# Survey vehicle for shallow coastal work

**Who and why**
- Survey contractors and marine institutes map the seabed and log water quality from small boats.
- They need an unarmed, battery-powered autonomous underwater vehicle that two people can handle.

**Performance**
- 100 m depth; proof pressure 1.5 MPa.
- Six hours at 1.5 m/s.
- At least 90 N of thrust ahead.
- At standstill, turns on the spot and pushes sideways with at least 40 N.
- Carries 4 kg of survey sensors.

**Must carry**
- Doppler log (66 mm across, 80 long) and camera (42 across, 74 long), both looking down.
- Sonar (50 across, 44 long), looking ahead.
- Acoustic modem (60 across, 66 long), looking up.

**Size and handling**
- Stows in a space 2.0 m long, 280 mm wide and 330 mm high.
- No more than 50 kg, drained.
- Hoisted level from two points that take 8 mm shackles. With water still aboard, either point alone bears 900 N.
- Crews will lift the tail by whatever sticks out: 185 N.

**Safety and service**
- Comes up by itself after a leak, a flat battery or a dead controller.
- Takes a satellite fix and reports by radio at the surface.
- A crew member can stop the drives from outside.
- Charging and data transfer without opening any pressure-tight joint.
- Moving parts of the propulsion can be changed on deck with hand tools.

**Environment**
- Sea water, silt, salt spray and knocks on deck.

**Making**
- 20 a year.
- Built by a small marine-instrument workshop, by hand. It lays no glass cloth.

---

## What the sea and the deck ask

At 100 m the pressure is 1,025 × 9.81 × 100 = 1.0 MPa, so the 1.5 MPa proof sets the housing. Turning and sidestepping at standstill rule out steering that needs flow over fins. The 50 kg limit decides how much of the hull may be dry.

| Choice | Taken | Alternative | Why it loses |
|---|---|---|---|
| Hull | Dry middle, flooded tail and bow | All dry | The 250 mm hull encloses about 77 litres. To submerge, it would have to weigh 79 kg |
| Steering | Four fixed pods and two cross tunnels | One stern propeller, moving fins | No turning or side force at standstill |
| Pod angle | 23° nose-out, close to the cone's slope | Parallel to the hull | In the same place, the propeller's lever about mid-hull is 88 mm, not 410 |
| Motor | Flooded, direct drive | Dry motor with a shaft seal | The seal wears in silt, and changing the rotor opens a dry space |

## Length and diameter

Two packs of 14.8 V and 35 Ah hold 1,036 Wh. They lie low, end to end, in a folded cradle. Its lower corners reach 109 mm from the axis, which a 238 mm bore clears by 10 mm. Along the tube, cap plate 18, stays 137, rack 386 and the forward cap with its shelf 138 make 679 mm, so the tube is 700 long. The tail takes 600 and the bow 500, which makes 1,800.

The fins stand in an X between the pods. Their tips are 332 mm apart diagonally, but stay within the hull's 250 mm width. So do pods and propellers.

## Keeping 1.5 MPa out

The tube is aluminium, 250 outside with a 6 mm wall. Hoop stress at proof is 1.5 × 125 / 6 = 31 MPa, so buckling governs. With t/D = 0.024 and L/D = 2.8, the short-tube formula gives about 6 MPa. A 4 mm wall gives (4/6)^2.5 of that, 2.2 MPa, which leaves little for out-of-roundness. The fairing's four posts are TIG-welded on, which lowers the yield there to about 100 MPa, still three times the hoop stress.

Each cap has an 18 mm plate. As a plain disc it sees 1.24 × 1.5 × (119/18)² = 81 MPa at proof. A port hole near the middle about doubles that, to 162, under the alloy's yield of 240. Two O-rings per cap sit in 2.95 mm glands, which squeeze the 3.53 mm cord by 16 %. The tube's mouth is 1 mm larger in radius where the lock screws enter, so the seals pass their holes untouched.

## Six equal motors

| Axis | Needed | Motor gives |
|---|---|---|
| Pod, 60 mm propeller | 0.22 N m at 4,800 rpm for 30 N | 0.22 rated, 0.27 peak |
| Tunnel, 92 mm propeller | 0.22 N m at 2,400 rpm for 25 N | the same |

There is no reducer. The motor is wound to order to fit a 26 mm pod, and its torque is an estimate until the first one runs on a brake. Water cools it: it enters by a 0.1 mm screen, a third of the 0.3 mm air gap, and leaves through holes in the rotor's ring.

Plastic sleeves carry the shaft. Ahead thrust on the 11 mm flange is 30 N over about 70 mm², or 0.43 MPa. The shaft is 5 mm through the rotor hub and most of the motor, because the magnets pull the overhung rotor sideways. No anode reaches a thruster, so its bare metal is stainless.

Each pod ends in a foot let into the skin on four M3 inserts. With 185 N sideways at the shaft, the strut's root sees 185 × 39 / 400 mm³ = 18 MPa. The two far inserts take 185 × 52 / (2 × 21) = 229 N each.

A pair of pods working against each other steers with 2 × 30 × 0.41 = 25 N m. The tilt costs 8 % of the ahead thrust. The tunnels, 1,286 mm apart, turn the vehicle on the spot with 25 × 1.286 = 32 N m.

## Skins that come off, metal that carries

Printed nylon skins, 4 mm thick on the hull and 3 on the top fairing, need no moulds at 20 a year. They hang on metal frames and stays. Each flooded bay has a port and a starboard cover, held by clamp plates on the cap's ring and screws at the far end. The tail cone slides over the fins, and one central screw holds it through a squeezed rubber ring.

| Pieces | Material | Process, and what it asks |
|---|---|---|
| Pressure tube, end caps | aluminium 6061-T6 | turned, then drilled; fairing posts welded to the tube; hard-anodised, the tube painted outside |
| Stays | aluminium 6061-T6 | turned from hexagon bar |
| Tow eyes | aluminium 6061-T6 | laser-cut, tumbled |
| Skins, nacelles, pod noses | PA12 | powder-printed, painted; melted-in inserts where screws need thread |
| Propellers, cable combs, weight guide, key | PA12 | powder-printed; propeller bores drilled |
| Tail cap; rack frames | acetal | turned; milled from plate |
| Fins | phenolic laminate | milled from both sides |
| Cradle, straps, brackets | aluminium 5052-H32 | laser-cut and folded |
| Clamp plates | aluminium 5052-H32 | laser-cut and rolled |
| Fin frame, bay frames | stainless 316 | cut, folded or turned; the fin frame is welded |
| Shafts, rotor hubs, spinners, motor bases | stainless 316 | turned; shaft journals ground |
| Keel plates, trim discs, drop weight | mild steel | sawn or turned, coated |
| Floats | rigid foam | routed |

Bought: motor kits, sleeves, controllers, packs, computer, sensors, bulkhead fittings, relief valve, anodes, seals and fasteners.

## Hoisting, floating and coming home

The tow eyes stand 758 mm apart, evenly about the pressure tube's middle. The 4 × 15 mm bar over each 15 mm window sees 900 × 15 / 8 / 40 = 42 MPa. Scooped covers leave 11.5 mm under it for the shackle.

Foam, ballast plates and trim discs are set for about 1 % buoyancy, with the centre of gravity 18 mm under the centre of buoyancy. An electromagnet holds a 1 kg steel weight. A leak, a silent controller or a flat battery cuts its current, and the vehicle gains about 8 N of lift. Pulling a magnetic key under the skin stops the drives, and drops the weight too.

## Cables

Each motor cable runs down its strut to a wet-mate socket on a cap, so none shows outside and the pods unplug while the housing stays shut. There are no hoses. Each pack feeds two pods and a tunnel through its own relay, so one dead pack leaves three thrusters.

## Building and servicing

1. Build the thrusters.
2. Fit out the aft cap and build the rack on it.
3. Add stays, stern section, fin frame and fins, then the cone with its pods.
4. Slide the tube over the rack and lock it.
5. Build the bow on the front cap, plug it in and lock it.
6. Test the seals by vacuum, then trim discs, eyes and skins.

A hatch with two screws opens on charging, data and the vacuum port. Two M2.5 screws free a pod's nose, after which collar and rotor come out. The wound part is bonded in, so a burnt winding costs a nacelle. Batteries and boards need the housing opened, bow first.

## Check against the brief

| Target | Verdict |
|---|---|
| 2,000 × 280 × 330 mm | Met: 1,800 × 250 × 291 |
| 50 kg | To be weighed: by estimate 43.7 kg as drawn, and 43.7 − 1.2 + 2.8 = 45.3 with all 4 kg of sensors; the guard rings come on top |
| 100 m, 1.5 MPa proof | Tube and caps met by calculation; the housing with its fittings and the antenna to be proof-tested |
| Six hours at 1.5 m/s | To be tested: 1,036 Wh / 160 W = 6.5 h, if the drag allows 160 W and the packs are new; what aged or cold ones allow has to be worked out |
| 90 N ahead | To be tested: 4 × 30 × cos 23° = 110 N at 14.8 V. Missed on low packs: thrust goes roughly with the voltage squared, so it drops under 90 N below 14.8 × √(90 / 110) = 13.4 V. A winding for less voltage, and its current, have to be worked out |
| 40 N sideways, turning on the spot | To be tested: 50 N, 32 N m |
| 4 kg of sensors | Met for mass: 1.2 kg fitted; ballast plates come off as the rest goes on. Room for the rest to be tested with the units chosen |
| The four named sensors | Met, at the brief's sizes: the modem looks up through a 66 mm well, the others out of the nose by openings of 69, 45 and 52 mm |
| Level hoist, 900 N, 8 mm shackle | Strength and shackle met: 42 MPa in the eye and 900 / (2 × 14.2) = 32 in its two M5 screws, against yields of 240 and at least 210; level hang to be tested with the bridle |
| 185 N on whatever sticks out | Pods: strut and inserts met by calculation, 18 MPa and 229 N / (π × 4 × 6 mm²) = 3 MPa round each insert, where printed PA12 bears about 45; the cone's seat to be tested. Propeller blades: missed, they would snap. Each pod needs a guard ring round its propeller that takes the lift instead; ring, strut and inserts have to be worked out for 185 N that far aft, and the ring's cost in thrust tested. Fins: the steel spar is met by calculation, 131 × 156 / 168 = 122 MPa against a yield of 205; the laminate is to be tested. Lifted by its tip, a lower fin pulls away from its spar and bends at its bolt holes: 131 N × 135 mm / 465 mm³ = 38 MPa, about doubled at their edges, where it bears about 100. If it cracks, a steel strip must go under the bolt heads. The fins are 5 mm thick for this: at 3 mm they would see 106 MPa before that doubling |
| Surfacing by itself | To be tested in the tank. Buoyancy and dropped weight lift about 4 + 8 = 12 N, so they carry 1.2 litres of leaked water at most; how fast a leak it can outrun has to be worked out. Missed after a leak if the pin is left in: it keeps the drop weight in on deck, and if the crew forgets to pull it at launch, the weight can't fall. A sensor at the pin must keep the drives off until it is out; it shares the holding magnet's cable, which then needs four cores instead of two, so the bow cap's one spare port stays free for later sensors. Its mount, a four-pin socket on the bow board and its line to the control board have to be worked out |
| Fix and radio | To be tested: the antenna lies about 30 mm above calm water, so waves interrupt it. If fixes fail, it must stand higher, for which the stowage leaves 39 mm |
| Stop from outside | Met: key |
| Charging and data | Met: hatch |
| Moving parts changed on deck | Met on the pods. In the tunnels the collar's screw lies up to about 150 mm deep in a 96 mm bore; to be tested |
| 20 a year, no glass cloth | Met: no moulds, no lay-up |
| Sea water, silt, salt spray, knocks | To be tested: bush wear from silt finer than the screen, crevice corrosion of the stainless shafts, blows on the printed skins |

Weak spots:
- The motor has no continuous margin, as the propellers take all of its rated torque, and it needs its rated 14.8 V for full speed. If it overheats on the brake, the propellers need less pitch.
- Bush wear lets the rotor run off centre, so play is checked at each service; its limit has yet to be set from the 0.3 mm gap.
- Two pods and a tunnel could draw 32 A, but each pack is held to 30.
- Three pod propellers are right-handed and one left-handed. The 0.44 N m left over at full thrust heels the vehicle by 0.44 × cos 23° / (429 N × 0.018 m), about 3.0°.

I have yet to put the guard rings, the pin's sensor and the winding for less voltage into the model that follows. I won't release it until all three are in.

design.py (build123d, millimetres) builds the pieces and their assembly, and ends with product, the parts list, where each made piece names the folder of its shop programs. Its other words: bodies: what moves as one, the first standing still; joins: how the copies of a body hold; joints: a tree, each at 0 in the pose drawn; holds_by: the pair that keeps a setting, or hand, or load; order: each copy with the way it comes from, and how far; show: about six seconds of the product at work; comes_out: pulls right out; yearly: how many are made in a year; spec: the ratings, loads, sizes and flows of such a product; drives: what moves each axis; tools: tool points with their payload; balances: it walks, flies, swims or balances; harnesses: wires and cables with their ends, holds and runs, cut to length. Part 1 of 4:

FILE: design.py
"""Battery-powered survey AUV: a dry pressure housing between a flooded tail and bow, with four pod and two tunnel thrusters."""
import math

from build123d import *


# ---- Hull. x runs forward from the tail cap; y (to port) and z count from the hull's axis.
HULL_R = 125
LENGTH = 1800
AXIS_Z = HULL_R
TAIL_LINE = [(0, 22), (80, 54), (170, 85.5), (250, 110.5), (300, 122), (343, HULL_R)]  # x, radius
STERN_X, AFT_BAY_X = 173, TAIL_LINE[-1][0]  # where the tail's shells begin
TUBE_X, TUBE_L, TUBE_WALL = 600, 700, 6  # joints and wall
BOW_BAY_X, BOW_X, DOME_X = TUBE_X + TUBE_L, 1460, 1600
NOSE_L = 160  # a half ellipse
SKIN = 4
PLAY = 0.3  # round printed pieces
SEAM = 0.5
SPIGOT_L, SPIGOT_R, SPIGOT_BORE_R, BOSS_L = 20, HULL_R - SKIN - PLAY, 113, 16
SKIN_SCREW_ANGLES = (60, 120, 240, 300)
VENT_X, VENT_D = 304, 8
AIR_D, AIR_FROM_END = 3, 15  # air leaves each flooded shell at its crown, water at its keel
LIP_L, LIP_R = 8, 82  # the cone's lip inside the stern section
TAIL_CAP_D, TAIL_CAP_L = 35, 13
TAIL_RECESS_D, TAIL_RECESS_DEPTH, TAIL_RECESS_CHAMFER = 18, 7.5, 1
# A rubber ring under the cap presses the cone on the spine with 200 to 650 N over the wall's tolerance; four pods pull 110 N astern
TAIL_RUBBER, TAIL_SQUEEZE = (9.5, 21, 4), 0.7  # bore, outside, thickness
TAIL_WALL_X, TAIL_WALL = TAIL_CAP_L + TAIL_RUBBER[2] - TAIL_SQUEEZE, 6

# ---- Fins: an X whose two V's meet FIN_Y off the centre plane. Spans count from there.
FIN_Y, FIN_T, FIN_EDGE_R = 11.4, 5, 1
FIN_TRAIL_X, FIN_TIP_X, FIN_SPAN, FIN_ROOT, FIN_KNEE = 52, 134, 158, 10, 77
FIN_OUTLINE = [(FIN_TRAIL_X, FIN_ROOT), (STERN_X - SEAM, FIN_ROOT), (STERN_X - SEAM, FIN_KNEE), (FIN_TIP_X, FIN_SPAN), (FIN_TRAIL_X, FIN_SPAN)]
FIN_CORNER_R = 1.5
FIN_HOLES = [(82, 23), (152, 23)]

# ---- Frames and stays
SHEET, BEND_R = 3, 4
BULKHEAD_X, BULKHEAD_R, BULKHEAD_WINDOW_R, SPOKE_W = STERN_X + LIP_L - SHEET, 77.7, 61, 12
BULKHEAD_HOLES = [(y, z) for y in (-30, 30) for z in (-63, 63)]
SPAR_X, SPAR_LEG = 66, 32
SPINE_X, SPINE_D, SPINE_PILOT_D, SPINE_THREAD = TAIL_WALL_X + TAIL_WALL, 13, 8, 16  # the cone's end wall bears on the spine's shoulder
SPINE_L, SPINE_LEAD_IN = BULKHEAD_X - SPINE_X, 0.3
SPINE_NECK_D, SPINE_NECK_L = 9, SPINE_X - TAIL_RECESS_DEPTH  # the tail screw's 5 N m go into this neck, which sets the rubber's squeeze
FRAME_R, FRAME_WINDOW_R, FRAME_SCREW_R = 119, 85, 110
FRAME_SCREW_ANGLES = (0, 50, 130, 180, 230, 310)
AFT_FRAME_X, BOW_FRAME_X = AFT_BAY_X + SPIGOT_L, BOW_X - SPIGOT_L
BAR_Z, BAR_W = 8, 12  # across a frame's window; it carries the cable comb
COMB, COMB_HOLES = (132, 34, 5), [(-42, 0), (42, 0)]
STAY_AF, STAY_STUD, STAY_THREAD, STAY_RELIEF, STAY_RELIEF_D = 12, 10, 15, 2, 4.7
STAY_HOLES = [(y, z) for y in (-46, 46) for z in (-82, 82)]
BRACKET_HOLES = [(y, z) for z in (94, -94) for y in (-16, 16)]

# ---- Thruster. z runs along its shaft from the spinner's tip; the strut points to -x.
POD_X, POD_R, POD_TILT = 41, 81, 23  # the spinner's tip in the hull, and the lean of the shaft
POD_D, POD_BORE, POD_DOME_R = 26, 23.5, 11
POD_FROM, POD_WALL, POD_JOINT, POD_TO = 27.5, 71.5, 73.5, 85.5
STRUT_TOP, STRUT_ROOT = (9, 41, 70.5, 8), (39, 35, 75.5, 10)  # distance from the shaft, trailing edge, leading edge
STRUT_FLAT, STRUT_EDGE = 10, 1.2  # the parallel part of its flanks, and its trailing edge
# The strut's foot is let into the skin. With the tail lifted by one pod, 185 N sideways, each of its two far inserts takes 230 N
FOOT, FOOT_Z, FOOT_END = (45, 26, 4), 55.5, 52  # length, width, corner; its middle; its sole, from the shaft
PAD_END, PAD_RIM = 58, 4  # the shell's seat under it
STRUT_SCREWS = ((46, 12, 0.9), (72, 0, 0))  # place, lean and depth of each pair's seats: the rear pair points out of the cone's mouth
STRUT_SCREW_PITCH, STRUT_SEAT_D, STRUT_GRIP = 16, 7.6, PAD_END - FOOT_END
DUCT_Z, DUCT_D, NEEDLE_D = 67, 6, 2.5  # the cable's way, with a groove for the potting needle
POTTING_FROM, JACKET_END, CORES_D = 18, 30, 4  # distances from the shaft
TUNNEL_D, TUNNEL_WALL, TUNNEL_LIP_R, TUNNEL_Z, TUNNEL_TIP_Y = 96, 3.5, 3, -4, -106
TUNNEL_PAD_TOP = TUNNEL_D / 2 - 4  # from the shaft
STERN_TUNNEL_X, BOW_TUNNEL_X = 241, 1527
BLADES, HUB_D, HUB_BORE, HUB_FROM, HUB_TO = 4, 12, 4.1, 11, 25
POD_PROP, TUNNEL_PROP = (60, 46), (92, 48)  # diameter, pitch
BLADE = [(0.3, 0.66, 2.4), (0.45, 0.92, 2.2), (0.6, 1.08, 2), (0.72, 1.1, 1.8), (0.84, 0.94, 1.6), (0.93, 0.64, 1.4), (0.99, 0.22, 1.2)]  # radius and chord as shares of the tip's radius, thickness
BLADE_EDGE_R = 0.45
SPINNER_L, SPINNER_THREAD = 12, 6.5
SPINNER_TIP_R, SPINNER_ARC_R, SPINNER_LAND = 0.6, 16, 2.5
TOMMY_D, TOMMY_Z = 2, 2.8  # for a tommy bar in the spinner
# The motor inside the pod
SHAFT_D, SHAFT_FROM, SHAFT_TO = 4, 5, 81.5
MAIN_D, MAIN_TO = 5, 67  # the shaft's thick middle holds the overhung rotor against its magnets' side pull
JOURNAL_D, MAIN_JOURNAL_D, HUB_SEAT_D = SHAFT_D - 0.04, MAIN_D - 0.03, MAIN_D + 0.04  # the seat is knurled
SHOULDER_Z, HUB_SEAT_TO = 26, 30.2  # the seat's shoulder takes the spinner's pull off the hub's press fit
SHAFT_THREAD_TO, SHAFT_RELIEF, SHAFT_RELIEF_D, FLAT_L, FLAT_R = 11.5, 1.5, 3, 4.5, 1.6
PIN_D, PIN_L, PIN_Z = 1.5, 8, 23
ROTOR_D, RING_BORE, MAGNET_BORE, ROTOR_FROM, MAGNETS = 22.6, 20.2, 18.6, POD_FROM, 12
ROTOR_FLANGE_Z, ROTOR_HUB_TO = 26.5, 30.5
STATOR_D, STATOR_BORE, STACK_FROM, STACK_TO = 18, 9, 33.5, 63.5
TEETH, TOOTH_W, SLOT_MOUTH, YOKE_R, COIL_R, COIL_END = 9, 1.8, 2, 5.4, 8.5, 1.3
# Cooling water enters by a screen in the nose, whose 0.1 pores are a third of the air gap. It passes wall, base and winding,
# and holes in the rotor's ring fling it out, with any silt, so that it leaves by the nacelle's mouth.
SCREEN_D, SCREEN_T, SCREEN_Z, INLET_D = 10, 1.7, 83.4, 8
WATER_R, WATER_D, WATER_ANGLES, CHANNEL_DEPTH = 9, 2.5, (45, 135, 225, 315), 5.5
OUTLET_D, OUTLET_Z, OUTLETS = 2, 32, 6
BUSH_D, BUSH_L, BUSH_FLANGE_D, BUSH_FLANGE_T = 5.5, 6, 9.5, 0.75
THRUST_D, THRUST_L, THRUST_FLANGE_D, THRUST_FLANGE_T = 7, 5, 11, 1  # ISO 3547 sizes, in an H7 seat
BUSHES = {"Sleeve bearing": (SHAFT_D, BUSH_D, BUSH_L, BUSH_FLANGE_D, BUSH_FLANGE_T), "Thrust bush": (MAIN_D, THRUST_D, THRUST_L, THRUST_FLANGE_D, THRUST_FLANGE_T)}
END_FLOAT, SHIM_T, THRUST_WASHER_T = 0.15, 0.3, 0.8
BASE_FROM, BASE_BODY, BASE_TO = ROTOR_HUB_TO + END_FLOAT + THRUST_FLANGE_T + SHIM_T, 65, 75
THRUST_SEAT_TO = BASE_FROM + THRUST_L
NECK_D, BASE_LEAD_IN = 11, 0.3
NOSE_FLOOR, NOSE_SCREW_R, NOSE_SEAT_D, NOSE_SEAT_Z = SCREEN_Z - 1, 9, 5, 77.5  # two screws draw nose and base onto the nacelle's wall
LEAD_SLOT_W, LEAD_SLOT_R, LEAD_R = 7, 6.3, 8.5  # the three cores fold into the slot while the motor slides in
COLLAR_D, COLLAR_L, COLLAR_Z = 8, 5, BASE_TO + BUSH_FLANGE_T + END_FLOAT + THRUST_WASHER_T

# ---- End cap. z runs from the tube's end into the tube, y up
BORE_R = HULL_R - TUBE_WALL
CAP_R = BORE_R - 0.04  # 238 H8/f7
MOUTH_R, MOUTH_L, LEAD_IN_L = BORE_R + 1, 13, 3  # the tube is wider where its screw holes are, so that the O-rings pass them untouched
CAP_STEP_R, CAP_STEP_L = MOUTH_R - 0.04, MOUTH_L - 0.5
CAP_T, CAP_SKIRT, CAP_SKIRT_R = 18, 36, 110
CAP_FLANGE_R, CAP_FLANGE_T = 123, 6
CAP_RING_L, CAP_RING_R, CAP_RING_BORE_R = 50, 116.5, 106
GLANDS, GLAND_W, GLAND_R, CORD = (17, 25.5), 4.8, BORE_R - 2.95, 3.53  # piston glands for AS568-270, squeezed 16 %
PRY_ANGLES, PRY_FLOOR_R, PRY_D, PRY_W = (0, 180), 113, 50, 3  # two levers in these slots draw the cap out of the tube
LOCK_Z, LOCK_THREAD, LOCK_ANGLES = 8.5, 13, range(30, 360, 60)
PORT_D, PORT_Z, PORT_PITCH, STEM_L = 10.2, 20, 28, 26  # M10 x 1.5 bulkhead fittings
SWITCH_ANGLE, SWITCH_R, SWITCH_H = 77, 90, 75  # the reed in its tip stands clear of the cap's ring, under the key
PORT_ROW = [(k * PORT_PITCH, PORT_Z) for k in range(-3, 4)]
UPPER_PORTS = [(SWITCH_R * math.cos(math.radians(SWITCH_ANGLE)), SWITCH_R * math.sin(math.radians(SWITCH_ANGLE))), (62, 52), (34, 52)]
PORTS = PORT_ROW + UPPER_PORTS
FITTING_H, PENETRATOR_H, SEAL_BORE, SEAL_CORD, SEAL_GROOVE = 7, 17, 12, 2, 1.5
RELIEF_D, RELIEF_H, RELIEF_BORE, RELIEF_VENT_D, RELIEF_VENT_Z = 18, 26, 6, 4, 14  # it holds the gas of a venting pack under 2 bar; the lock screws bear 8 bar
PLUG_D, PLUG_L, PLUG_THREAD, PLUG_IN = 18, 40, 14, 9  # a motor's wet-mate plug, with its M14 x 1 locking sleeve
ANODE_HOLE, ANODE_T = (0, -30), 11
CAP_THREAD = 11
MOTOR_CABLE_D, SENSOR_CABLE_D = 5, 4.5
CLIP_R, CLIP = TUNNEL_D / 2 + TUNNEL_WALL + 3.5, (6, 9)  # cable clips on the tunnels: distance from the axis, length and width
CLIPS = {"Stern section": [(STERN_TUNNEL_X, y, side) for y, side in ((-56, 0), (-14, 0), (-14, 180), (56, 0))],
         "Bow section": [(BOW_TUNNEL_X, y, 0) for y, _ in PORTS[1:6]]}

# ---- Fittings on the skin
PLATE_Z, PLATE_W, PLATE_T, PLATE_R, PLATE_ARC = -32, 34, 4, 120.5, 31  # clamp plates, from the tube's ends
PLATE_ANGLES, PLATE_SCREW_ANGLE = (-53, 0, 53, 127, 180, 233), 9
EYE_FROM, EYE_TO, EYE_W, EYE_TOP, EYE_GAP, EYE_BAR = -52, -6.5, 15, 133, 15, 4
EYE_SCREWS = (-43.5, -15)
SCOOP_L, SCOOP_W, SCOOP_FLOOR = 28, 48, CAP_RING_R + 1  # the covers leave room for an 8 mm shackle in each eye
HATCH_X, HATCH_ANGLE, HATCH, HATCH_LEDGE, HATCH_SCREW_X = 470, 20, (96, 130, 12), 5, 56  # width, length, corner; to port
KEY_X, KEY_BORE, KEY_FOOT_R, KEY_L, KEY_TAB = TUBE_X - SWITCH_H + 8, 16.9, 101, 13, (14, 10.5, 4)  # tab: width, height, thickness
KEY_MAGNET, KEY_SEAL_BORE, KEY_SEAL_Z, KEY_GROOVE_W, KEY_DETENT_D = (12.7, 6.35), 14, 9.5, 2.6, 17.5
KEY_WELL, KEY_WELL_WALL, KEY_DRAIN_Y = (20, 40, 6), 3, -16  # room for finger and thumb: the tab lies under the skin, where no line can catch it
FAIRING_Z, FAIRING_R, FAIRING_WALL = 120, 39, 3
FAIRING_BLEND, FAIRING_EDGE = 0.25, 1  # the blend into the hull, as a share of the radius; it ends in a blunt edge
FAIRING_NOTCH_X = 655
FAIRING_TAIL = [(618, 7), (640, 14), (670, 26), (700, 35.5), (745, FAIRING_R)]  # x, radius
FAIRING_NOSE = [(1247, 7), (1225, 16.5), (1190, 27), (1150, 35.5), (1100, FAIRING_R)]
FAIRING_JOINT_X = 930  # two halves
POST_XS, POST_D, POST_H, POST_THREAD, SPOT_Z = (745, 890, 970, 1070), 14, 28, 11, HULL_R - 0.7
POST_SPOT_D = POST_D + 0.2
ANTENNA_X, ANTENNA_SPOT_D, ANTENNA_STEM, ANTENNA_PITCH = 1115, 24, 8, 1  # M10 x 1, screwed into the wall from outside
ANTENNA_BODY = [(8, 10), (18, 10), (18, 25), (8, 29)]  # radius, height: on a neck, close under the fairing's crown
LENS_D, LENS_TOP = 12, 42  # the strobe's clear lens stands 7 above the fairing
LOCATOR_X, LOCATOR_D, LOCATOR_L = 818, 26, 100
LOCATOR_CLIP_PITCH, LOCATOR_CLIP_W, LOCATOR_CLIP_T, LOCATOR_BARB = 44, 10, 2.5, 0.7

# ---- Rack in the dry housing
DRY_X = TUBE_X + CAP_T
SHELF_L, SHELF_W, SHELF_H, SHELF_T, SHELF_Z = 120, 196, 40, 8, 6
SHELF_HOLES = [(y, -20) for y in (-72, -24, 24, 72)]
ESC_L, ESC_W, ESC_H, ESC_Z = 50, 24, 12, CAP_T + 92
ESC_HOLES = [(-12, 0), (12, 0)]
ESC_SUPPLY_Y, ESC_SIGNAL_Y = -5.5, 6.5
RACK_HOLES = [(y, z) for y in (-88, 88) for z in (-44, 44)]
RACK_T, RACK_R, RACK_TOP, BAY_L = 10, BORE_R - 0.5, 62, 178
SHORT_STAY, LONG_STAY = BOW_FRAME_X - SHEET - BOW_BAY_X, TUBE_X - AFT_FRAME_X - SHEET
RACK_XS = [DRY_X + SHORT_STAY + k * (BAY_L + RACK_T) for k in range(3)]
RACK_L, RACK_X = 2 * BAY_L + 3 * RACK_T, RACK_XS[1] + RACK_T / 2  # places on the deck and cradle count from RACK_X
DECK_W, DECK_T = 156, 4
DECK_SCREW_Y, DECK_THREAD = 50, 10.5
DECK_HOLES = [(x + RACK_T / 2 - RACK_X, y) for x in RACK_XS for y in (-DECK_SCREW_Y, DECK_SCREW_Y)]
BATTERY_L, BATTERY_W, BATTERY_H, BATTERY_Z = 176, 140, 75, -80
BATTERY_X = -(RACK_T + BATTERY_L) / 2  # each pack bears on the middle frame
LEAD_HOLES, LEAD_HOLE_D = [(-24, -30), (24, 30)], 24  # an XT60 plug passes the bush
PAD = (120, 24, 2)  # rubber takes up a pack's tolerance, at both sides and at its outer end
PAD_SEATS = [(90, BATTERY_W / 2, 19), (270, BATTERY_W / 2, 19), (180, BATTERY_L / 2, BATTERY_H - PAD[1] / 2)]
CRADLE_L, CRADLE_W, CRADLE_TOP, WINDOW_TOP = RACK_L + 10, BATTERY_W + 2 * PAD[2], -48, -16
CRADLE_BOLT_Y, CRADLE_BOLT_Z, CRADLE_NOTCH_W = 40, -97, 18  # two bolts hold the cradle down on each end frame
CRADLE_HOLES = [(x + RACK_T / 2 - RACK_X, y) for x in RACK_XS[::2] for y in (-CRADLE_BOLT_Y, CRADLE_BOLT_Y)]
KEEL, KEEL_PLATES = (155, 80, 5), 3  # under each pack; a plate more or less makes up for packs of 2.1 to 3.1 kg
KEEL_HOLES = [(-50, 0), (50, 0)]
STRAP_T, STRAP_W, STRAP_SCREW_Z, STRAP_END_Z, STRAP_SLOT = 2, 20, -59, -68, 3
STRAP_XS = sorted(side * x for side in (-1, 1) for x in (54, RACK_T / 2 + BAY_L - STRAP_W / 2 - PLAY))
BOARD_T, STANDOFF_H, STANDOFF_THREAD, STANDOFF_RELIEF = 1.6, 8, 6, 0.75
POWER_BOARD, POWER_AT = (130, 150), (-110, 0)
CONTROL_BOARD, CONTROL_AT = (90, 70), (115, -40)
BOW_BOARD, BOW_BOARD_AT = (50, 164), (-113, 15)  # from the tube's front end
BOARD_MARGIN = 4.5  # from an edge to a screw
PROBE, PROBE_Z, PROBE_HOLES, PROBE_STANDOFF_H = (32, 40), -96.5, [(-11, 14.5), (11, 14.5)], 20  # it reaches past the cap's skirt into the bilge
COMPUTER, COMPUTER_AT, COMPUTER_HOLES = (85, 56, 20), (136, 38), [(20, -33), (-20, 33)]
BACKUP, BACKUP_AT, BACKUP_HOLES = (38, 56, 22), (68, 38), [(6, -33), (6, 33)]
CASE_SOCKET, SERVICE_LAN, CAMERA_LAN = (-8, -18), (-24, 16), (24, -12)

# ---- Flooded bays
# Floats, ballast plates and trim discs leave it level within 2 degrees and about 1 % buoyant in sea water, its centre of gravity 18 under its centre of buoyancy.
FLOATS, FLOAT_T, FLOAT_R, FLOAT_Z, FLOAT_BORE = 4, 45, SPIGOT_BORE_R - 0.5, 68, 14.5  # on two stays over the bow tunnel, near the payload
FLOAT_STAY = BOSS_L + FLOATS * FLOAT_T
TRIM_HOLE, TRIM_D, TRIM_BORE, TRIM_T = (0, -79), 50, 7, 8  # discs on a stud in each cap's wet face, changed with one cover off
TRIM_DISCS, TRIM_STUDS, TRIM_STUD_IN = (1, 3), (100, 56), 9  # aft, bow; the studs have room for 10 and 5
WELL_X, WELL_D = 1392, 66  # the modem looks up, and the weight drops, through wells in the bow bay
BRACKET_Z, BRACKET_W, BRACKET_TOP, BRACKET_L = 54, 56, 102, 70
UNIT_PITCH, UNIT_CABLE_HOLE = 32, 20  # each wet unit has two M4 holes astride its cable
MAGNET_H, WEIGHT_D, WEIGHT_H = 22, 62, 43
WEIGHT_CHAMFER = 5
GUIDE_Z, GUIDE_BORE, GUIDE_WALL, GUIDE_FOOT = -36, 63.6, SHEET, (48, -110, -82)  # the weight slides in a tube from the magnet to the skin; foot: width, bottom, top
KEEPER_D, KEEPER_GRIP, KEEPER_TIP, KEEPER_BALL, KEEPER_BALL_OUT = 8, 80, 8.5, 3, 0.65  # a detent pin under the weight, pulled at launch
KEEPER_SHOULDER, KEEPER_TAB, KEEPER_EYE, KEEPER_EYE_Z, KEEPER_RING, KEEPER_WIRE = (12, 2.5), (4, 11.5), 2.8, 8.6, 25, 1.8
KEEPER_Y, KEEPER_Z, KEEPER_SLOT = 44, GUIDE_Z - MAGNET_H - WEIGHT_H - PLAY - KEEPER_D / 2, (34, 15, 5)
SENSOR_X, SENSOR_Z, SENSOR_W, SENSOR_FOOT = DOME_X + SPIGOT_L, -30, 130, -72
SENSOR_HOLES = [(y, -58) for y in (-52, 0, 52)]
DVL_X, DVL_D, SONAR_X, SONAR_D, SONAR_LEG_TOP = 1664, 66, 1756, 50, 20
CAMERA_X, CAMERA_D, CAMERA_L = 1726, 42, 74  # its window and lamps lie in the skin
SIDE_UNIT_X, CTD_Y, COMPASS_Y, COMPASS = 1722, 52, -48, (26, 48, 20)  # the compass is 570 from the nearest battery
CTD_D, CTD_AXIS, CTD_AHEAD, CTD_ASTERN = 26, (27, 22), 76, 34  # from its foot: the cell stands out of the dome in the free stream
BALLAST, BALLAST_Y, BALLAST_PLATES = (66, 30, 10), 50, 4  # at each side of the tool point, in place of payload that isn't fitted
BALLAST_HOLES, BALLAST_BORE = [(-22, 0), (22, 0)], 5

# ---- Stainless fasteners: pitch, clearance hole, cap head, key
PITCH = {2.5: 0.45, 3: 0.5, 4: 0.7, 5: 0.8, 6: 1, 10: 1.5}
CLEAR = {2.5: 2.9, 3: 3.4, 4: 4.5, 5: 5.5, 6: 6.6}
HEAD = {2.5: 4.5, 3: 5.5, 4: 7, 5: 8.5, 6: 10}
KEY = {2.5: 2, 3: 2.5, 4: 3, 5: 4, 6: 5}
SUNK_HEAD, SUNK = 2.24, 0.2  # a countersunk head in diameters, and how far it lies under the skin
CAP_SCREWS = {"Tail screw": (6, 16), "Fin bolt": (4, 16), "Frame screw": (4, 12), "Stay screw": (6, 16), "Rack screw": (6, 25), "Strut screw": (3, 12),
              "Anode screw": (6, 20), "Shelf screw": (5, 16), "Controller screw": (3, 20), "Strap screw": (3, 5), "Deck screw": (4, 12),
              "Board screw": (3, 6), "Case screw": (3, 8), "Bracket screw": (4, 12), "Comb screw": (3, 8), "Unit screw": (4, 10),
              "Cradle bolt": (4, 25), "Guide screw": (4, 12), "Float screw": (6, 12), "Ballast bolt": (4, 50), "Nose screw": (2.5, 10)}  # ISO 4762: thread, length
SUNK_SCREWS = {"Lock screw": (5, 16), "Aft skin screw": (4, 12), "Bow skin screw": (4, 12), "Plate screw": (4, 16), "Eye screw": (5, 25),
               "Fairing screw": (4, 16), "Hatch screw": (4, 12), "Keel bolt": (4, 30)}  # ISO 10642
WASHERS = {"Tail washer": (6.4, 12, 1.6), "Strut washer": (3.2, 7, 0.5), **dict.fromkeys(("Rack washer", "Float washer"), (6.4, 18, 1.6)),
           "Thrust shim": (THRUST_D, 13, SHIM_T), "Thrust washer": (4.3, 9, THRUST_WASHER_T)}  # bore, outside, thickness
LOCK_NUTS = {4: (7, 3.2, 5), 6: (10, 5.2, 7)}  # across flats, height of the hexagon and over all

CUT = Mode.SUBTRACT
UPRIGHT = (Align.CENTER, Align.CENTER, Align.MIN)


# ======== Features that many pieces share

def outline(points, plane=Plane.XZ, corner=0):
    with BuildSketch(plane) as sketch:
        Polygon(*points, align=None)
        if corner:
            fillet(sketch.vertices(), corner)
    return sketch.sketch


def folded(points, thickness, plane):
    """The section of a bent sheet, from its middle line."""
    with BuildSketch(plane) as sketch:
        with BuildLine():
            FilletPolyline(*points, radius=BEND_R + thickness / 2)
        trace(line_width=thickness)
    return sketch.sketch


def rod(d, z0, z1, mode=Mode.ADD):
    with Locations((0, 0, z0)):
        Cylinder(d / 2, z1 - z0, align=UPRIGHT, mode=mode)


def block(xs, ys, zs, mode=Mode.ADD):
    with Locations((xs[0], ys[0], zs[0])):
        Box(xs[1] - xs[0], ys[1] - ys[0], zs[1] - zs[0], align=Align.MIN, mode=mode)


def about(size, middle=0):
    return middle - size / 2, middle + size / 2


def hexagon(af, z0, z1, mode=Mode.ADD):
    with BuildSketch(Plane.XY.offset(z0)) as sketch:
        RegularPolygon(af / 2, 6, major_radius=False)
    extrude(sketch.sketch, z1 - z0, mode=mode)


def band(x0, x1, r0, r1, mode=Mode.ADD):
    """A ring round the hull's axis."""
    revolve(outline([(x0, r0), (x1, r0), (x1, r1), (x0, r1)]), Axis.X, mode=mode)


def drilled_depth(d, depth):
    return depth + 2 * PITCH[d]


def drilled(d, depth):
    """A blind hole down from z = 0, with its drill point."""
    rod(d, -depth, 0, CUT)
    with Locations(Pos(0, 0, -depth) * Rot(180, 0, 0)):
        Cone(d / 2, 0, 0.3 * d, align=UPRIGHT, mode=CUT)


def tapped(d, depth):
    rod(d, -depth, 0, CUT)
    drilled(d - PITCH[d], drilled_depth(d, depth))


def sunk_d(d):
    return SUNK_HEAD * d + 2 * SUNK


def countersunk(d, depth):
    rod(CLEAR[d], -depth, 0, CUT)
    rod(sunk_d(d), 0, 1, CUT)
    with Locations(Rot(180, 0, 0)):
        Cone(sunk_d(d) / 2, 0, sunk_d(d) / 2, align=UPRIGHT, mode=CUT)


def board_holes(size, rows=(-1, 0, 1)):
    return [(sx * (size[0] / 2 - BOARD_MARGIN), sy * (size[1] / 2 - BOARD_MARGIN)) for sx in (-1, 1) for sy in rows]


def shifted(points, by):
    return [(x + by[0], y + by[1]) for x, y in points]


# ======== Places, in the hull's frame

FLIP = Rot(180, 0, 0)


def station(x, way=1):
    """Across the hull at x: y up, z forward (way 1) or aft (way -1)."""
    return Location(Plane((x, 0, 0), x_dir=(0, way, 0), z_dir=(way, 0, 0)))


def radial(angle, r, z=0):
    """On a station's rim, z outward."""
    return Rot(0, 0, angle) * Pos(r, 0, z) * Rot(0, 90, 0)


def each(places, *inner):
    return [place * one for place in places for one in inner]


def spots(points, z=0):
    return [Pos(x, y, z) for x, y in points]


AFT_CAP, BOW_CAP = CAPS = [station(TUBE_X), station(BOW_BAY_X, -1)]
FRAMES = [station(AFT_FRAME_X), station(BOW_FRAME_X, -1)]
HALVES = [Rot(0, 0, 0), FLIP]
PODS = [Rot(turn, 0, 0) * Pos(POD_X, 0, POD_R) * Rot(0, 90 - POD_TILT, 180) for turn in (0, 180, 90, 270)]
STERN_TUNNEL = Location(Plane((STERN_TUNNEL_X, TUNNEL_TIP_Y, TUNNEL_Z), x_dir=(-1, 0, 0), z_dir=(0, 1, 0)))
BOW_TUNNEL = Location(Plane((BOW_TUNNEL_X, TUNNEL_TIP_Y, TUNNEL_Z), x_dir=(1, 0, 0), z_dir=(0, 1, 0)))
THRUSTERS = [*PODS, STERN_TUNNEL, BOW_TUNNEL]
AXES = ["top pod", "bottom pod", "starboard pod", "port pod", "stern tunnel", "bow tunnel"]
ROTORS = [place * Rot(0, 0, angle) for place, angle in zip(THRUSTERS, (60, 63, 12, 55, 3, 3))]
SPARS = each(HALVES, Pos(0, FIN_Y, 0) * Rot(-45, 0, 0))
FINS = each(SPARS, Rot(0, 0, 0), Rot(90, 0, 0))
SPAR_HOLES = [place for x, span in FIN_HOLES for place in (Pos(x, span, 0), Pos(x, 0, span) * Rot(-90, 0, 0))]
STRUT_HOLES = [Pos(-PAD_END, y, z) * Rot(0, lean - 90, 0) * Pos(0, 0, -seat) for z, lean, seat in STRUT_SCREWS for y in about(STRUT_SCREW_PITCH)]  # under the washers
DUCT = Pos(0, 0, DUCT_Z) * Rot(0, -90, 0)
NOSE_HOLES = [(0, -NOSE_SCREW_R), (0, NOSE_SCREW_R)]
WATER_HOLES = [Rot(0, 0, angle) * Pos(WATER_R, 0) for angle in WATER_ANGLES]
PRY_SLOTS = [Rot(0, 0, angle) * Pos(PRY_FLOOR_R + PRY_D / 2, 0) for angle in PRY_ANGLES]
FRAME_HOLES = [Rot(0, 0, angle) * Pos(FRAME_SCREW_R, 0, 0) for angle in FRAME_SCREW_ANGLES]
FRAME_TAPS = shifted(COMB_HOLES, (0, BAR_Z))
SKIN_HOLES = [radial(angle, HULL_R) for angle in SKIN_SCREW_ANGLES]
SKIN_RINGS = [station(AFT_BAY_X + SPIGOT_L / 2), station(BOW_X - SPIGOT_L / 2), station(DOME_X + SPIGOT_L / 2)]
HATCH_SEAT = station(HATCH_X) * radial(HATCH_ANGLE, HULL_R) * Rot(0, 0, 90)
HATCH_HOLES = each([HATCH_SEAT], Pos(0, -HATCH_SCREW_X), Pos(0, HATCH_SCREW_X))
KEY_SEAT = station(KEY_X) * radial(SWITCH_ANGLE, KEY_FOOT_R)
PLATE_HOLE_ANGLES = [angle + side * PLATE_SCREW_ANGLE for angle in PLATE_ANGLES for side in (-1, 1)]
DECK = Pos(RACK_X, 0, DECK_T)
POWER_HOLES, CONTROL_HOLES, BOW_BOARD_HOLES = board_holes(POWER_BOARD), board_holes(CONTROL_BOARD, (-1, 1)), board_holes(BOW_BOARD)
DECK_STANDOFFS = shifted(POWER_HOLES, POWER_AT) + shifted(CONTROL_HOLES, CONTROL_AT)
DECK_UNITS = shifted(COMPUTER_HOLES, COMPUTER_AT) + shifted(BACKUP_HOLES, BACKUP_AT)
SHELF_TAPS = [(x, ESC_Z + along) for x, _ in PORTS[1:7] for along, _ in ESC_HOLES] + [(-y, -x) for x, y in shifted(BOW_BOARD_HOLES, BOW_BOARD_AT)]
SHELF_TAP_PLACES = [Pos(x, SHELF_Z, z) * Rot(-90, 0, 0) for x, z in SHELF_TAPS]
RACK_TAPS = [Pos(x, 0, RACK_T / 2) * Rot(-90, 0, 0) for x in (-DECK_SCREW_Y, DECK_SCREW_Y)]
RACK_BOLT_SEATS = [Pos(x, CRADLE_BOLT_Z, RACK_T / 2) * Rot(90, 0, 0) for x in (-CRADLE_BOLT_Y, CRADLE_BOLT_Y)]
PACK_SEATS = [Rot(0, 0, turn) * Pos(BATTERY_X, 0, BATTERY_Z) for turn in (0, 180)]  # in the cradle
KEEL_BOLT_SEATS = each(PACK_SEATS, *spots(KEEL_HOLES))
EYE_HOLES = [Pos(x, EYE_TOP, EYE_W / 2) * Rot(-90, 0, 0) for x in EYE_SCREWS]
TUNNEL_CLIPS = {shell: [Pos(0, 0, TUNNEL_Z) * Rot(side, 0, 0) * station(x) * Pos(y, CLIP_R) for x, y, side in clips] for shell, clips in CLIPS.items()}
UNIT_HOLES = [(0, -UNIT_PITCH / 2), (0, UNIT_PITCH / 2)]
MODEM, MAGNET = Pos(WELL_X, 0, BRACKET_Z + SHEET), Pos(WELL_X, 0, GUIDE_Z) * FLIP
GUIDE_HOLES = each(each(FRAMES[1:], *spots(BRACKET_HOLES[2:], SHEET)), FLIP)
KEEPER = Pos(WELL_X, KEEPER_Y, KEEPER_Z) * Rot(-90, 0, 0)
DVL, CAMERA = (Pos(x, 0, SENSOR_Z) * FLIP for x in (DVL_X, CAMERA_X))
SONAR = Pos(SONAR_X, 0, 0) * Rot(0, 90, 0)
CTD, COMPASS_SEAT = (Pos(SIDE_UNIT_X, y, SENSOR_Z + SHEET) * Rot(0, 0, 90) for y in (CTD_Y, COMPASS_Y))
CTD_BODY = Pos(CTD_AXIS[0], 0, CTD_AXIS[1]) * Rot(90, 0, 0)  # on its foot; z ahead
BALLAST_SEATS = each([DVL], Pos(0, -BALLAST_Y), Pos(0, BALLAST_Y))


# ======== Skin

def tail_body(x0, x1, inset=0):
    """The tail's solid of revolution between two stations, inset from the skin."""
    line = [(x, r - inset) for x, r in TAIL_LINE]
    with BuildPart() as body:
        with BuildSketch(Plane.XY.rotated((20, 0, 0))):
            with BuildLine():
                Spline(*line, tangents=[(1, 0.42), (1, 0)])
                Polyline(line[-1], (AFT_BAY_X, 0), (0, 0), line[0])
            make_face()
            with Locations(((x0 + x1) / 2, 0)):
                Rectangle(x1 - x0, 3 * HULL_R, mode=Mode.INTERSECT)
        revolve(axis=Axis.X)
    return body.part


def strut_section(distance, trail, lead, thickness):
    half = thickness / 2
    nose, shoulder = lead - half, lead - half - STRUT_FLAT
    with BuildSketch(Plane((-distance, 0, 0), x_dir=(0, 0, 1), z_dir=(-1, 0, 0))) as sketch:
        with BuildLine():
            for side in (-1, 1):
                Line((nose, side * half), (shoulder, side * half))
                TangentArc((shoulder, side * half), (trail, side * STRUT_EDGE / 2), tangent=(-1, 0))
            Line((trail, -STRUT_EDGE / 2), (trail, STRUT_EDGE / 2))
            ThreePointArc((nose, -half), (lead, 0), (nose, half))
        make_face()
    return sketch.sketch


def foot_block(grow, bottom, top):
    """The outline of a strut's foot, grown, between two distances from the shaft."""
    with BuildPart() as foot:
        with BuildSketch(Plane((-bottom, 0, FOOT_Z), x_dir=(0, 0, 1), z_dir=(1, 0, 0))):
            RectangleRounded(FOOT[0] + 2 * grow, FOOT[1] + 2 * grow, FOOT[2] + grow)
        extrude(amount=bottom - top)
    return foot.part


def strut_socket():
    """What a shell leaves free for a strut: the foot's socket, four screw holes and the cable's way"""
    with BuildPart() as socket:
        add(foot_block(PLAY, FOOT_END, STRUT_ROOT[0]))
        with Locations(*STRUT_HOLES):
            rod(CLEAR[3], -STRUT_GRIP - 1, 0)
            rod(STRUT_SEAT_D, 0, 2)
        with Locations(DUCT):
            rod(DUCT_D + 0.5, FOOT_END - 1, PAD_END + 1)
    return socket.part


def cable_slot(d):
    """A seat that a cable presses into from +y."""
    Circle(d / 2, mode=CUT)
    Polygon((0.36 * d, 0), (0.6 * d, 1.5 * d), (-0.6 * d, 1.5 * d), (-0.36 * d, 0), align=None, mode=CUT)


def cable_clips(places, d):
    with BuildPart() as fork:
        with BuildSketch():
            RectangleRounded(CLIP[1], CLIP[1], 0.5)
            cable_slot(d)
        extrude(amount=CLIP[0] / 2, both=True)
    with Locations(*places):
        add(fork.part)


def air_holes(*xs):
    with Locations(*[(x, 0, 0) for x in xs]):
        Cylinder(AIR_D / 2, 3 * HULL_R, mode=CUT)


def tunnel(body, x, thruster):
    """A cross tunnel through a shell, with the seat of its thruster."""
    across = Pos(x, 0, TUNNEL_Z) * Rot(90, 0, 45)
    with BuildPart() as wall:
        with Locations(across):
            Cylinder(TUNNEL_D / 2 + TUNNEL_WALL, 3 * HULL_R)
        add(body, mode=Mode.INTERSECT)
    add(wall.part)
    with Locations(across):
        Cylinder(TUNNEL_D / 2, 3 * HULL_R, mode=CUT)
    bore = faces(Select.LAST).filter_by(GeomType.CYLINDER).sort_by(SortBy.AREA)[0]
    fillet(bore.edges().filter_by(GeomType.BSPLINE), TUNNEL_LIP_R)
    pad, socket = foot_block(PAD_RIM, PAD_END, TUNNEL_PAD_TOP), strut_socket()
    with Locations(thruster):
        add(pad)
        add(socket, mode=CUT)


def spigot(bosses):
    """The stepped end of a shell, with holes for inserts. z = 0 is its end face"""
    with BuildPart() as ring:
        revolve(outline([(SPIGOT_BORE_R, 0), (SPIGOT_R - 1, 0), (SPIGOT_R, -1), (SPIGOT_R, -SPIGOT_L), (HULL_R - 2, -SPIGOT_L),
                         (HULL_R - 2, -SPIGOT_L - 7), (SPIGOT_R - 1, -SPIGOT_L - 7), (SPIGOT_BORE_R, -SPIGOT_L - 2)]), Axis.Z)
        with Locations(*each([Pos(0, 0, -SPIGOT_L / 2)], *SKIN_HOLES)):
            rod(5, -15, 0, CUT)
        if bosses:
            with Locations(*FRAME_HOLES):
                rod(14, -BOSS_L, 0)
                rod(5, -BOSS_L, 0, CUT)
    return ring.part


TAIL_CAP_BORE = SPINE_NECK_D + 0.2
TAIL_CAP_PROFILE = [(TAIL_CAP_D / 2 - 1, 0), (TAIL_CAP_D / 2, 1), (TAIL_CAP_D / 2, TAIL_CAP_L - 1), (TAIL_CAP_D / 2 - 1, TAIL_CAP_L)]


def make_tail_cap():
    with BuildPart() as cap:
        revolve(outline([(0, 0), *TAIL_CAP_PROFILE, (0, TAIL_CAP_L)]), Axis.Z)
        rod(TAIL_CAP_BORE, 0, TAIL_CAP_L, CUT)
        rod(TAIL_RECESS_D, 0, TAIL_RECESS_DEPTH, CUT)
        chamfer(cap.edges().group_by(Axis.Z)[0].sort_by(SortBy.LENGTH)[0], TAIL_RECESS_CHAMFER)
    return cap.part


def make_tail_rubber():
    return washer(*TAIL_RUBBER)


def make_tail_cone():
    pad, socket, rim = foot_block(PAD_RIM, PAD_END, STRUT_ROOT[0]), strut_socket(), STERN_X - SEAM
    with BuildPart() as pads:
        with Locations(*PODS):
            add(pad)
        add(tail_body(0, STERN_X, SKIN / 2), mode=Mode.INTERSECT)
    with BuildPart() as cone:
        add(tail_body(0, rim))
        fillet(cone.edges().sort_by(Axis.X)[0], 2)
        add(tail_body(SPINE_X, STERN_X + 1, SKIN), mode=CUT)
        add(pads.part)
        lip_end, lip_bore = STERN_X + LIP_L - 0.5, BULKHEAD_R + PLAY
        revolve(outline([(STERN_X - 14, lip_bore), (lip_end, lip_bore), (lip_end, LIP_R - 1), (lip_end - 1, LIP_R), (rim, LIP_R),
                         (rim, LIP_R + 2), (STERN_X - 14, lip_bore + 2)]), Axis.X)
        with Locations(station(0)):
            rod(TAIL_CAP_D + 2 * PLAY, 0, TAIL_WALL_X, CUT)
            rod(SPINE_NECK_D + 2 * PLAY, 0, SPINE_X, CUT)
        with Locations(*FINS):  # slots, open to the front, so that the cone slides over the fins
            block((FIN_TRAIL_X - SEAM, STERN_X + LIP_L), (FIN_ROOT, FIN_SPAN), about(FIN_T + 2 * SEAM), CUT)
        with Locations(*PODS):
            add(socket, mode=CUT)
    return cone.part


def make_stern_section():
    ring, flange_x = spigot(True), STERN_X + LIP_L
    with BuildPart() as shell:
        add(tail_body(STERN_X, AFT_BAY_X))
        add(tail_body(flange_x + 11, AFT_BAY_X + 1, SKIN), mode=CUT)
        with Locations(station(flange_x)):  # seat of the fin frame
            rod(2 * (LIP_R + PLAY), -LIP_L, 0, CUT)
            rod(2 * BULKHEAD_WINDOW_R + 2, 0, 12, CUT)
            with Locations(*BULKHEAD_HOLES):
                rod(5, 0, 12, CUT)
        tunnel(tail_body(STERN_X, AFT_BAY_X, SKIN / 2), STERN_TUNNEL_X, STERN_TUNNEL)
        cable_clips(TUNNEL_CLIPS["Stern section"], MOTOR_CABLE_D)
        with Locations(FRAMES[0]):
            add(ring)
        with Locations(*each([station(VENT_X)], *SKIN_HOLES)):
            rod(VENT_D, -10, 0, CUT)
        air_holes(AFT_BAY_X - AIR_FROM_END)
    return shell.part


def make_bow_section():
    rear, front = spigot(True), spigot(False)
    with BuildPart() as inside:
        band(BOW_X, DOME_X, 0, HULL_R - SKIN / 2)
    with BuildPart() as shell:
        band(BOW_X, DOME_X, HULL_R - SKIN, HULL_R)
        tunnel(inside.part, BOW_TUNNEL_X, BOW_TUNNEL)
        cable_clips(TUNNEL_CLIPS["Bow section"], SENSOR_CABLE_D)
        with Locations(FRAMES[1]):
            add(rear)
        with Locations(station(SENSOR_X)):
            add(front)
        with BuildSketch(Plane(station(SENSOR_X))):  # beam for the sensor bracket
            Circle(SPIGOT_BORE_R + 2)
            with Locations((0, (SENSOR_Z + SENSOR_FOOT) / 2)):
                Rectangle(2 * HULL_R, SENSOR_Z - SENSOR_FOOT, mode=Mode.INTERSECT)
            with Locations(*SENSOR_HOLES):
                Circle(2.5, mode=CUT)
        extrude(amount=-12)
        air_holes(BOW_X + AIR_FROM_END)
    return shell.part


def bay_cover(cap, ring, length, side):
    """The port (side 1) or starboard (side -1) half of a flooded bay's skin, from the tube's end."""
    inner, seat, lip = HULL_R - SKIN, CAP_RING_R, CAP_FLANGE_R + PLAY
    with BuildPart() as recess:
        revolve(outline([(PLATE_R, -PLATE_W / 2 - PLAY), (HULL_R + 1, -PLATE_W / 2 - PLAY), (HULL_R + 1, PLATE_W / 2 + PLAY), (PLATE_R, PLATE_W / 2 + PLAY)],
                        Plane.XZ.rotated((0, 0, -PLATE_ARC / 2 - 0.2))), Axis.Z, PLATE_ARC + 0.4)
    with BuildPart() as sleeve:
        revolve(outline([(HULL_R, -SEAM), (lip, -SEAM), (lip, -CAP_FLANGE_T - PLAY), (seat, -CAP_FLANGE_T - PLAY), (seat, -CAP_RING_L - 5),
                         (inner, -CAP_RING_L - 5), (inner, SEAM - length), (HULL_R, SEAM - length)], Plane.YZ), Axis.Z)
        with Locations(*[Rot(0, 0, angle) * Pos(0, 0, PLATE_Z) for angle in PLATE_ANGLES]):
            add(recess.part, mode=CUT)
        with Locations(*[radial(angle, HULL_R, PLATE_Z) for angle in PLATE_HOLE_ANGLES]):
            rod(CLEAR[4], -12, 0, CUT)
        block(about(EYE_W + 1), about(3 * HULL_R), (EYE_FROM - 0.5, 0), CUT)  # round the tow eye; a drain below
        for width, floor in ((SCOOP_W, CAP_RING_BORE_R), (2 * HULL_R, SCOOP_FLOOR)):
            with BuildSketch(Plane(radial(90, floor, (EYE_FROM + EYE_TO) / 2))) as scoop:
                RectangleRounded(SCOOP_L, width, 5)
            extrude(scoop.sketch, HULL_R - floor + 1, mode=CUT)
    with Locations(cap):
        add(sleeve.part)
    with Locations(*each([ring], *SKIN_HOLES)):
        countersunk(4, 6)
    block((0, LENGTH), sorted((-side * 2 * HULL_R, side * SEAM / 2)), about(3 * HULL_R), CUT)


def aft_cover(side):
    bay_cover(AFT_CAP, SKIN_RINGS[0], TUBE_X - AFT_BAY_X, side)
    with Locations((AFT_FRAME_X + 15, 0, 0), (TUBE_X - 80, 0, 0)):  # flood and air holes in the seams
        Cylinder(VENT_D / 2, 3 * HULL_R, mode=CUT)


def make_aft_cover():
    with BuildPart() as cover:
        aft_cover(-1)
    return cover.part


def hatch_patch(grow, r0, r1):
    """The hatch's outline, grown, between two radii of the hull."""
    with BuildPart() as patch:
        with BuildSketch(Plane(HATCH_SEAT).offset(1)):
            RectangleRounded(HATCH[0] + 2 * grow, HATCH[1] + 2 * grow, HATCH[2] + grow)
        extrude(amount=-HULL_R / 2)
        band(AFT_BAY_X, TUBE_X, r0, r1, Mode.INTERSECT)
    return patch.part


def key_well(grow):
    with BuildPart() as well:
        with BuildSketch(Plane(KEY_SEAT).offset(KEY_L - grow)):
            RectangleRounded(KEY_WELL[0] + 2 * grow, KEY_WELL[1] + 2 * grow, KEY_WELL[2] + grow)
        extrude(amount=HULL_R - KEY_FOOT_R)
    return well.part


def make_service_cover():
    """The aft bay's port half, with the way to the charge socket, data socket and vent, and the key's pocket"""
    inner = HULL_R - SKIN
    with BuildPart() as pocket:
        with Locations(KEY_SEAT):
            rod(KEY_BORE + 2 * KEY_WELL_WALL, -1.5, KEY_L)
        add(key_well(KEY_WELL_WALL))
        band(AFT_BAY_X, TUBE_X, 0, HULL_R - SKIN / 2, Mode.INTERSECT)
    with BuildPart() as cover:
        aft_cover(1)
        add(hatch_patch(HATCH_LEDGE, inner - SKIN, inner + 1))
        add(hatch_patch(-HATCH_LEDGE, inner - 2 * SKIN, HULL_R + 0.5), mode=CUT)
        with Locations(*HATCH_HOLES):
            rod(16, -13, 1 - SKIN)
            rod(5, -13, 0, CUT)
        add(hatch_patch(0, inner, HULL_R + 0.5), mode=CUT)
        add(pocket.part)
        add(key_well(0), mode=CUT)
        with Locations(KEY_SEAT):
            rod(KEY_BORE, 0, KEY_L, CUT)
            rod(KEY_DETENT_D, *about(KEY_GROOVE_W, KEY_SEAL_Z), CUT)  # the key's O-ring snaps in here
        with Locations(KEY_SEAT, KEY_SEAT * Pos(0, KEY_DRAIN_Y, KEY_L)):
            rod(AIR_D, -KEY_WELL_WALL, 0, CUT)
    return cover.part


def make_hatch():
    with BuildPart() as hatch:
        add(hatch_patch(-SEAM, HULL_R - SKIN, HULL_R))
        with Locations(*HATCH_HOLES):
            countersunk(4, 6)
    return hatch.part

def make_switch_key():
    """Its magnet holds the main switch shut. A pull on its tab stops everything but the beacon"""
    tab_w, tab_h, tab_t = KEY_TAB
    with BuildPart() as key:
        rod(KEY_BORE - 2 * PLAY, 0, KEY_L)
        chamfer(key.edges().filter_by(GeomType.CIRCLE), 0.5)
        with BuildSketch(Plane.XY.offset(KEY_SEAL_Z)):
            Circle(KEY_BORE)
            Circle(KEY_SEAL_BORE / 2, mode=CUT)
        extrude(amount=KEY_GROOVE_W / 2, both=True, mode=CUT)
        with BuildSketch(Plane.XZ) as tab:
            with Locations((0, KEY_L)):
                Rectangle(tab_w, tab_h, align=(Align.CENTER, Align.MIN))
            fillet(tab.vertices().group_by(Axis.Y)[-1], 4)
            with Locations((0, KEY_L + tab_h / 2)):  # a hold for wet fingertips
                Circle(2.5, mode=CUT)
        extrude(amount=tab_t / 2, both=True)
        rod(KEY_MAGNET[0] + PLAY, 0, KEY_MAGNET[1] + SUNK, CUT)
    return key.part


def bow_cover(side):
    bay_cover(BOW_CAP, SKIN_RINGS[1], BOW_X - BOW_BAY_X, side)
    with Locations((WELL_X, 0, 0)):
        Cylinder(WELL_D / 2, 3 * HULL_R, mode=CUT)


def make_bow_cover():
    with BuildPart() as cover:
        bow_cover(-1)
    return cover.part


def make_port_bow_cover():
    with BuildPart() as cover:
        bow_cover(1)
        with BuildSketch(Plane(KEEPER).offset(-KEEPER_D)):  # for the keeper pin and its ring
            RectangleRounded(*KEEPER_SLOT)
        extrude(amount=HULL_R, mode=CUT)
    return cover.part


def make_nose_dome():
    shoulder = LENGTH - NOSE_L
    with BuildPart() as dome:
        with BuildSketch():
            for inset, mode in ((0, Mode.ADD), (SKIN, CUT)):
                with Locations((shoulder, 0)):
                    Ellipse(NOSE_L - inset, HULL_R - inset, mode=mode)
            with Locations((shoulder, SONAR_D / 2 + 1)):  # the sonar looks out at the tip
                Rectangle(NOSE_L, HULL_R, align=Align.MIN, mode=Mode.INTERSECT)
            with Locations((DOME_X, HULL_R - SKIN)):
                Rectangle(shoulder - DOME_X, SKIN, align=Align.MIN)
        revolve(axis=Axis.X)
        with Locations(*each([SKIN_RINGS[2]], *SKIN_HOLES)):
            countersunk(4, 6)
        for place, d in ((DVL, DVL_D), (CAMERA, CAMERA_D), (CTD * CTD_BODY, CTD_D)):  # windows underneath and to port
            with Locations(place):
                rod(d + 3, 0, HULL_R, CUT)
        with Locations((shoulder - 10, 0, 0)):  # air hole
            rod(VENT_D, 0, HULL_R + 1, CUT)
    return dome.part


def fairing_crown(line, inset=0):
    """The fairing's top line over x, from its tip to its full height, and the x of its joint."""
    way = 1 if line[0][0] < FAIRING_JOINT_X else -1
    with BuildLine(mode=Mode.PRIVATE) as crown:
        Spline(*[(x, FAIRING_Z + r - inset) for x, r in line], tangents=[(way, 0.35), (way, 0)])
    return crown.edge(), FAIRING_JOINT_X - way * SEAM / 2


def fairing_section(x, top):
    """A round back that blends into the hull on both sides."""
    r, hull = top - FAIRING_Z, HULL_R + PLAY + FAIRING_EDGE
    blend, axis = FAIRING_BLEND * r, Vector(0, FAIRING_Z)
    height = ((hull + blend) ** 2 - (r + blend) ** 2 + FAIRING_Z ** 2) / (2 * FAIRING_Z)
    centre = Vector(math.sqrt((hull + blend) ** 2 - height ** 2), height)
    flank, foot = axis + (centre - axis).normalized() * r, centre.normalized() * hull
    with BuildSketch(Plane(station(x))) as sketch:
        with BuildLine():
            RadiusArc(flank, foot, -blend)
            Line(foot, (0, HULL_R / 2))
            mirror(about=Plane.YZ)
            ThreePointArc(flank, (0, top), (-flank.X, flank.Y))
        make_face()
    return sketch.sketch


def fairing_body(line):
    crown, joint = fairing_crown(line)
    sections = [fairing_section(place.X, place.Y) for place in crown.positions([k / 8 for k in range(9)])]
    with BuildPart() as body:
        loft(sections)
        extrude(sections[-1], joint - line[-1][0], dir=(1, 0, 0))
    return body.part


def fairing_hollow(line):
    crown, joint = fairing_crown(line, FAIRING_WALL)
    with BuildPart() as hollow:
        with BuildSketch(Plane.XZ):
            with BuildLine():
                add(crown)
                Polyline(crown @ 1, (joint, (crown @ 1).Y), (joint, FAIRING_Z), (line[0][0], FAIRING_Z), crown @ 0)
            make_face()
        revolve(axis=Axis((0, 0, FAIRING_Z), (1, 0, 0)))
    return hollow.part


def fairing(line, post_xs, holder=False):
    """One half of the top fairing, shaped to the tube, with a pad over each of its posts."""
    with BuildPart() as room:
        add(fairing_hollow(line))
        with Locations(*[(x, 0, SPOT_Z + POST_H) for x in post_xs]):
            rod(POST_D + 4, 0, 10, CUT)
        if holder:
            for x in about(LOCATOR_L - 6, LOCATOR_X):
                block(about(14, x), about(3 * FAIRING_R), (0, 2 * HULL_R), CUT)
    add(fairing_body(line))
    add(room.part, mode=CUT)
    with Locations(station(0)):
        rod(2 * (HULL_R + PLAY), TUBE_X, BOW_BAY_X, CUT)
    with Locations(*[(x, 0, FAIRING_Z + FAIRING_R) for x in post_xs]):
        countersunk(4, 10)
    with Locations(Pos(sum(post_xs) / 2, 0, FAIRING_Z) * Rot(-90, 0, 0)):  # flood notch to port
        rod(VENT_D, 0, 2 * FAIRING_R, CUT)


def locator_clip():
    """A C that hangs from the fairing's crown and snaps over the locator"""
    bore, mouth = LOCATOR_D / 2 + 0.1, LOCATOR_D / 2 - LOCATOR_BARB
    lip = math.sqrt(bore ** 2 - mouth ** 2)
    with BuildPart() as jaws:
        with BuildSketch():
            Circle(bore + LOCATOR_CLIP_T)
            Rectangle(6, FAIRING_Z + FAIRING_R - FAIRING_WALL / 2 - HULL_R - LOCATOR_D / 2, align=(Align.CENTER, Align.MIN))
            Circle(bore, mode=CUT)
            Polygon((mouth, -lip), (-mouth, -lip), (-mouth - 0.5, -lip - 1.5), (mouth + 0.5, -lip - 1.5), align=None, mode=CUT)
            with Locations((0, -lip - 1.5)):
                Rectangle(2 * LOCATOR_D, LOCATOR_D, align=(Align.CENTER, Align.MAX), mode=CUT)
        extrude(amount=LOCATOR_CLIP_W / 2, both=True)
    return jaws.part


def make_aft_fairing():
    clip = locator_clip()
    with BuildPart() as shell:
        fairing(FAIRING_TAIL, POST_XS[:2], holder=True)
        with BuildSketch(Plane(station(LOCATOR_X))):  # two ribs cradle the locator's ends
            with Locations((0, HULL_R)):
                SlotCenterToCenter(LOCATOR_D, LOCATOR_D + 2 * PLAY, rotation=90)
        extrude(amount=LOCATOR_L / 2 + SEAM, both=True, mode=CUT)
        with Locations(*[station(x) * Pos(0, HULL_R + LOCATOR_D / 2) for x in about(LOCATOR_CLIP_PITCH, LOCATOR_X)]):
            add(clip)
        air_holes(LOCATOR_X - LOCATOR_L / 2 - 9, LOCATOR_X)
        with Locations(Pos(FAIRING_NOTCH_X, 0, HULL_R) * Rot(90, 0, 0)):  # flood notch to starboard
            rod(VENT_D, 0, FAIRING_R, CUT)
    return shell.part


def make_fore_fairing():
    with BuildPart() as shell:
        fairing(FAIRING_NOSE, POST_XS[2:])
        with Locations((ANTENNA_X, 0, HULL_R)):  # for the strobe's lens
            rod(LENS_D + 2, 0, FAIRING_R, CUT)
    return shell.part


def make_fin():
    with BuildPart() as fin:
        extrude(outline(FIN_OUTLINE, Plane.XY, FIN_CORNER_R), FIN_T / 2, both=True)
        fillet(fin.edges().filter_by(Plane.XY), FIN_EDGE_R)
        with Locations(*FIN_HOLES):
            Hole(CLEAR[4] / 2)
    return fin.part


def make_clamp_plate():
    outer = PLATE_R + PLATE_T
    with BuildPart() as plate:
        revolve(outline([(PLATE_R, -PLATE_W / 2), (outer, -PLATE_W / 2), (outer, PLATE_W / 2), (PLATE_R, PLATE_W / 2)],
                        Plane.XZ.rotated((0, 0, -PLATE_ARC / 2))), Axis.Z, PLATE_ARC)
        with Locations(radial(-PLATE_SCREW_ANGLE, outer), radial(PLATE_SCREW_ANGLE, outer)):
            countersunk(4, 6)
    return plate.part


def make_tow_eye():
    with BuildPart() as eye:
        with BuildSketch() as side:
            with Locations((EYE_FROM, CAP_RING_R)):
                Rectangle(EYE_TO - EYE_FROM, EYE_TOP - CAP_RING_R, align=Align.MIN)
            fillet(side.vertices().group_by(Axis.Y)[-1], 2.5)
            with Locations(((EYE_FROM + EYE_TO) / 2, CAP_RING_R)):
                RectangleRounded(EYE_GAP, 2 * (EYE_TOP - EYE_BAR - CAP_RING_R), 4, mode=CUT)
        extrude(amount=EYE_W)
        with Locations(*EYE_HOLES):
            countersunk(5, 20)
    return eye.part


# ======== Thruster

def strut_duct(start, mode=Mode.ADD):
    with Locations(DUCT):
        rod(DUCT_D, start, FOOT_END, mode)
    with Locations(DUCT * Pos(-DUCT_D / 2 - 0.5, 0)):
        rod(NEEDLE_D, POTTING_FROM, FOOT_END, mode)


def make_nacelle():
    with BuildPart() as foot:  # its top is a patch of the tail cone's skin
        add(foot_block(0, FOOT_END, STRUT_ROOT[0]))
        add(PODS[0].inverse() * tail_body(0, STERN_X), mode=Mode.INTERSECT)
    with BuildPart() as nacelle:
        rod(POD_D, POD_FROM, POD_JOINT)
        chamfer(nacelle.edges().filter_by(GeomType.CIRCLE).sort_by(Axis.Z)[0], 0.5)
        loft([strut_section(*STRUT_TOP), strut_section(*STRUT_ROOT)], ruled=True)
        extrude(strut_section(*STRUT_ROOT), FOOT_END - STRUT_ROOT[0], dir=(-1, 0, 0))
        add(foot.part)
        rod(POD_BORE, POD_FROM, POD_WALL, CUT)
        for places, d in (([(0, 0)], NECK_D + 2 * PLAY), (NOSE_HOLES, CLEAR[2.5]), (WATER_HOLES, WATER_D)):
            with Locations(*places):
                rod(d, POD_WALL, POD_JOINT, CUT)
        strut_duct(0, CUT)
        with Locations(*STRUT_HOLES):
            rod(4, -STRUT_GRIP - 7, 0, CUT)
    return nacelle.part


def make_cable_potting():
    """Resin injected into the strut, over the jacket's end and the etched cores."""
    with BuildPart() as resin:
        strut_duct(POTTING_FROM)
        with Locations(DUCT):
            rod(CORES_D, POTTING_FROM, JACKET_END, CUT)
            rod(MOTOR_CABLE_D, JACKET_END, FOOT_END, CUT)
    return resin.part
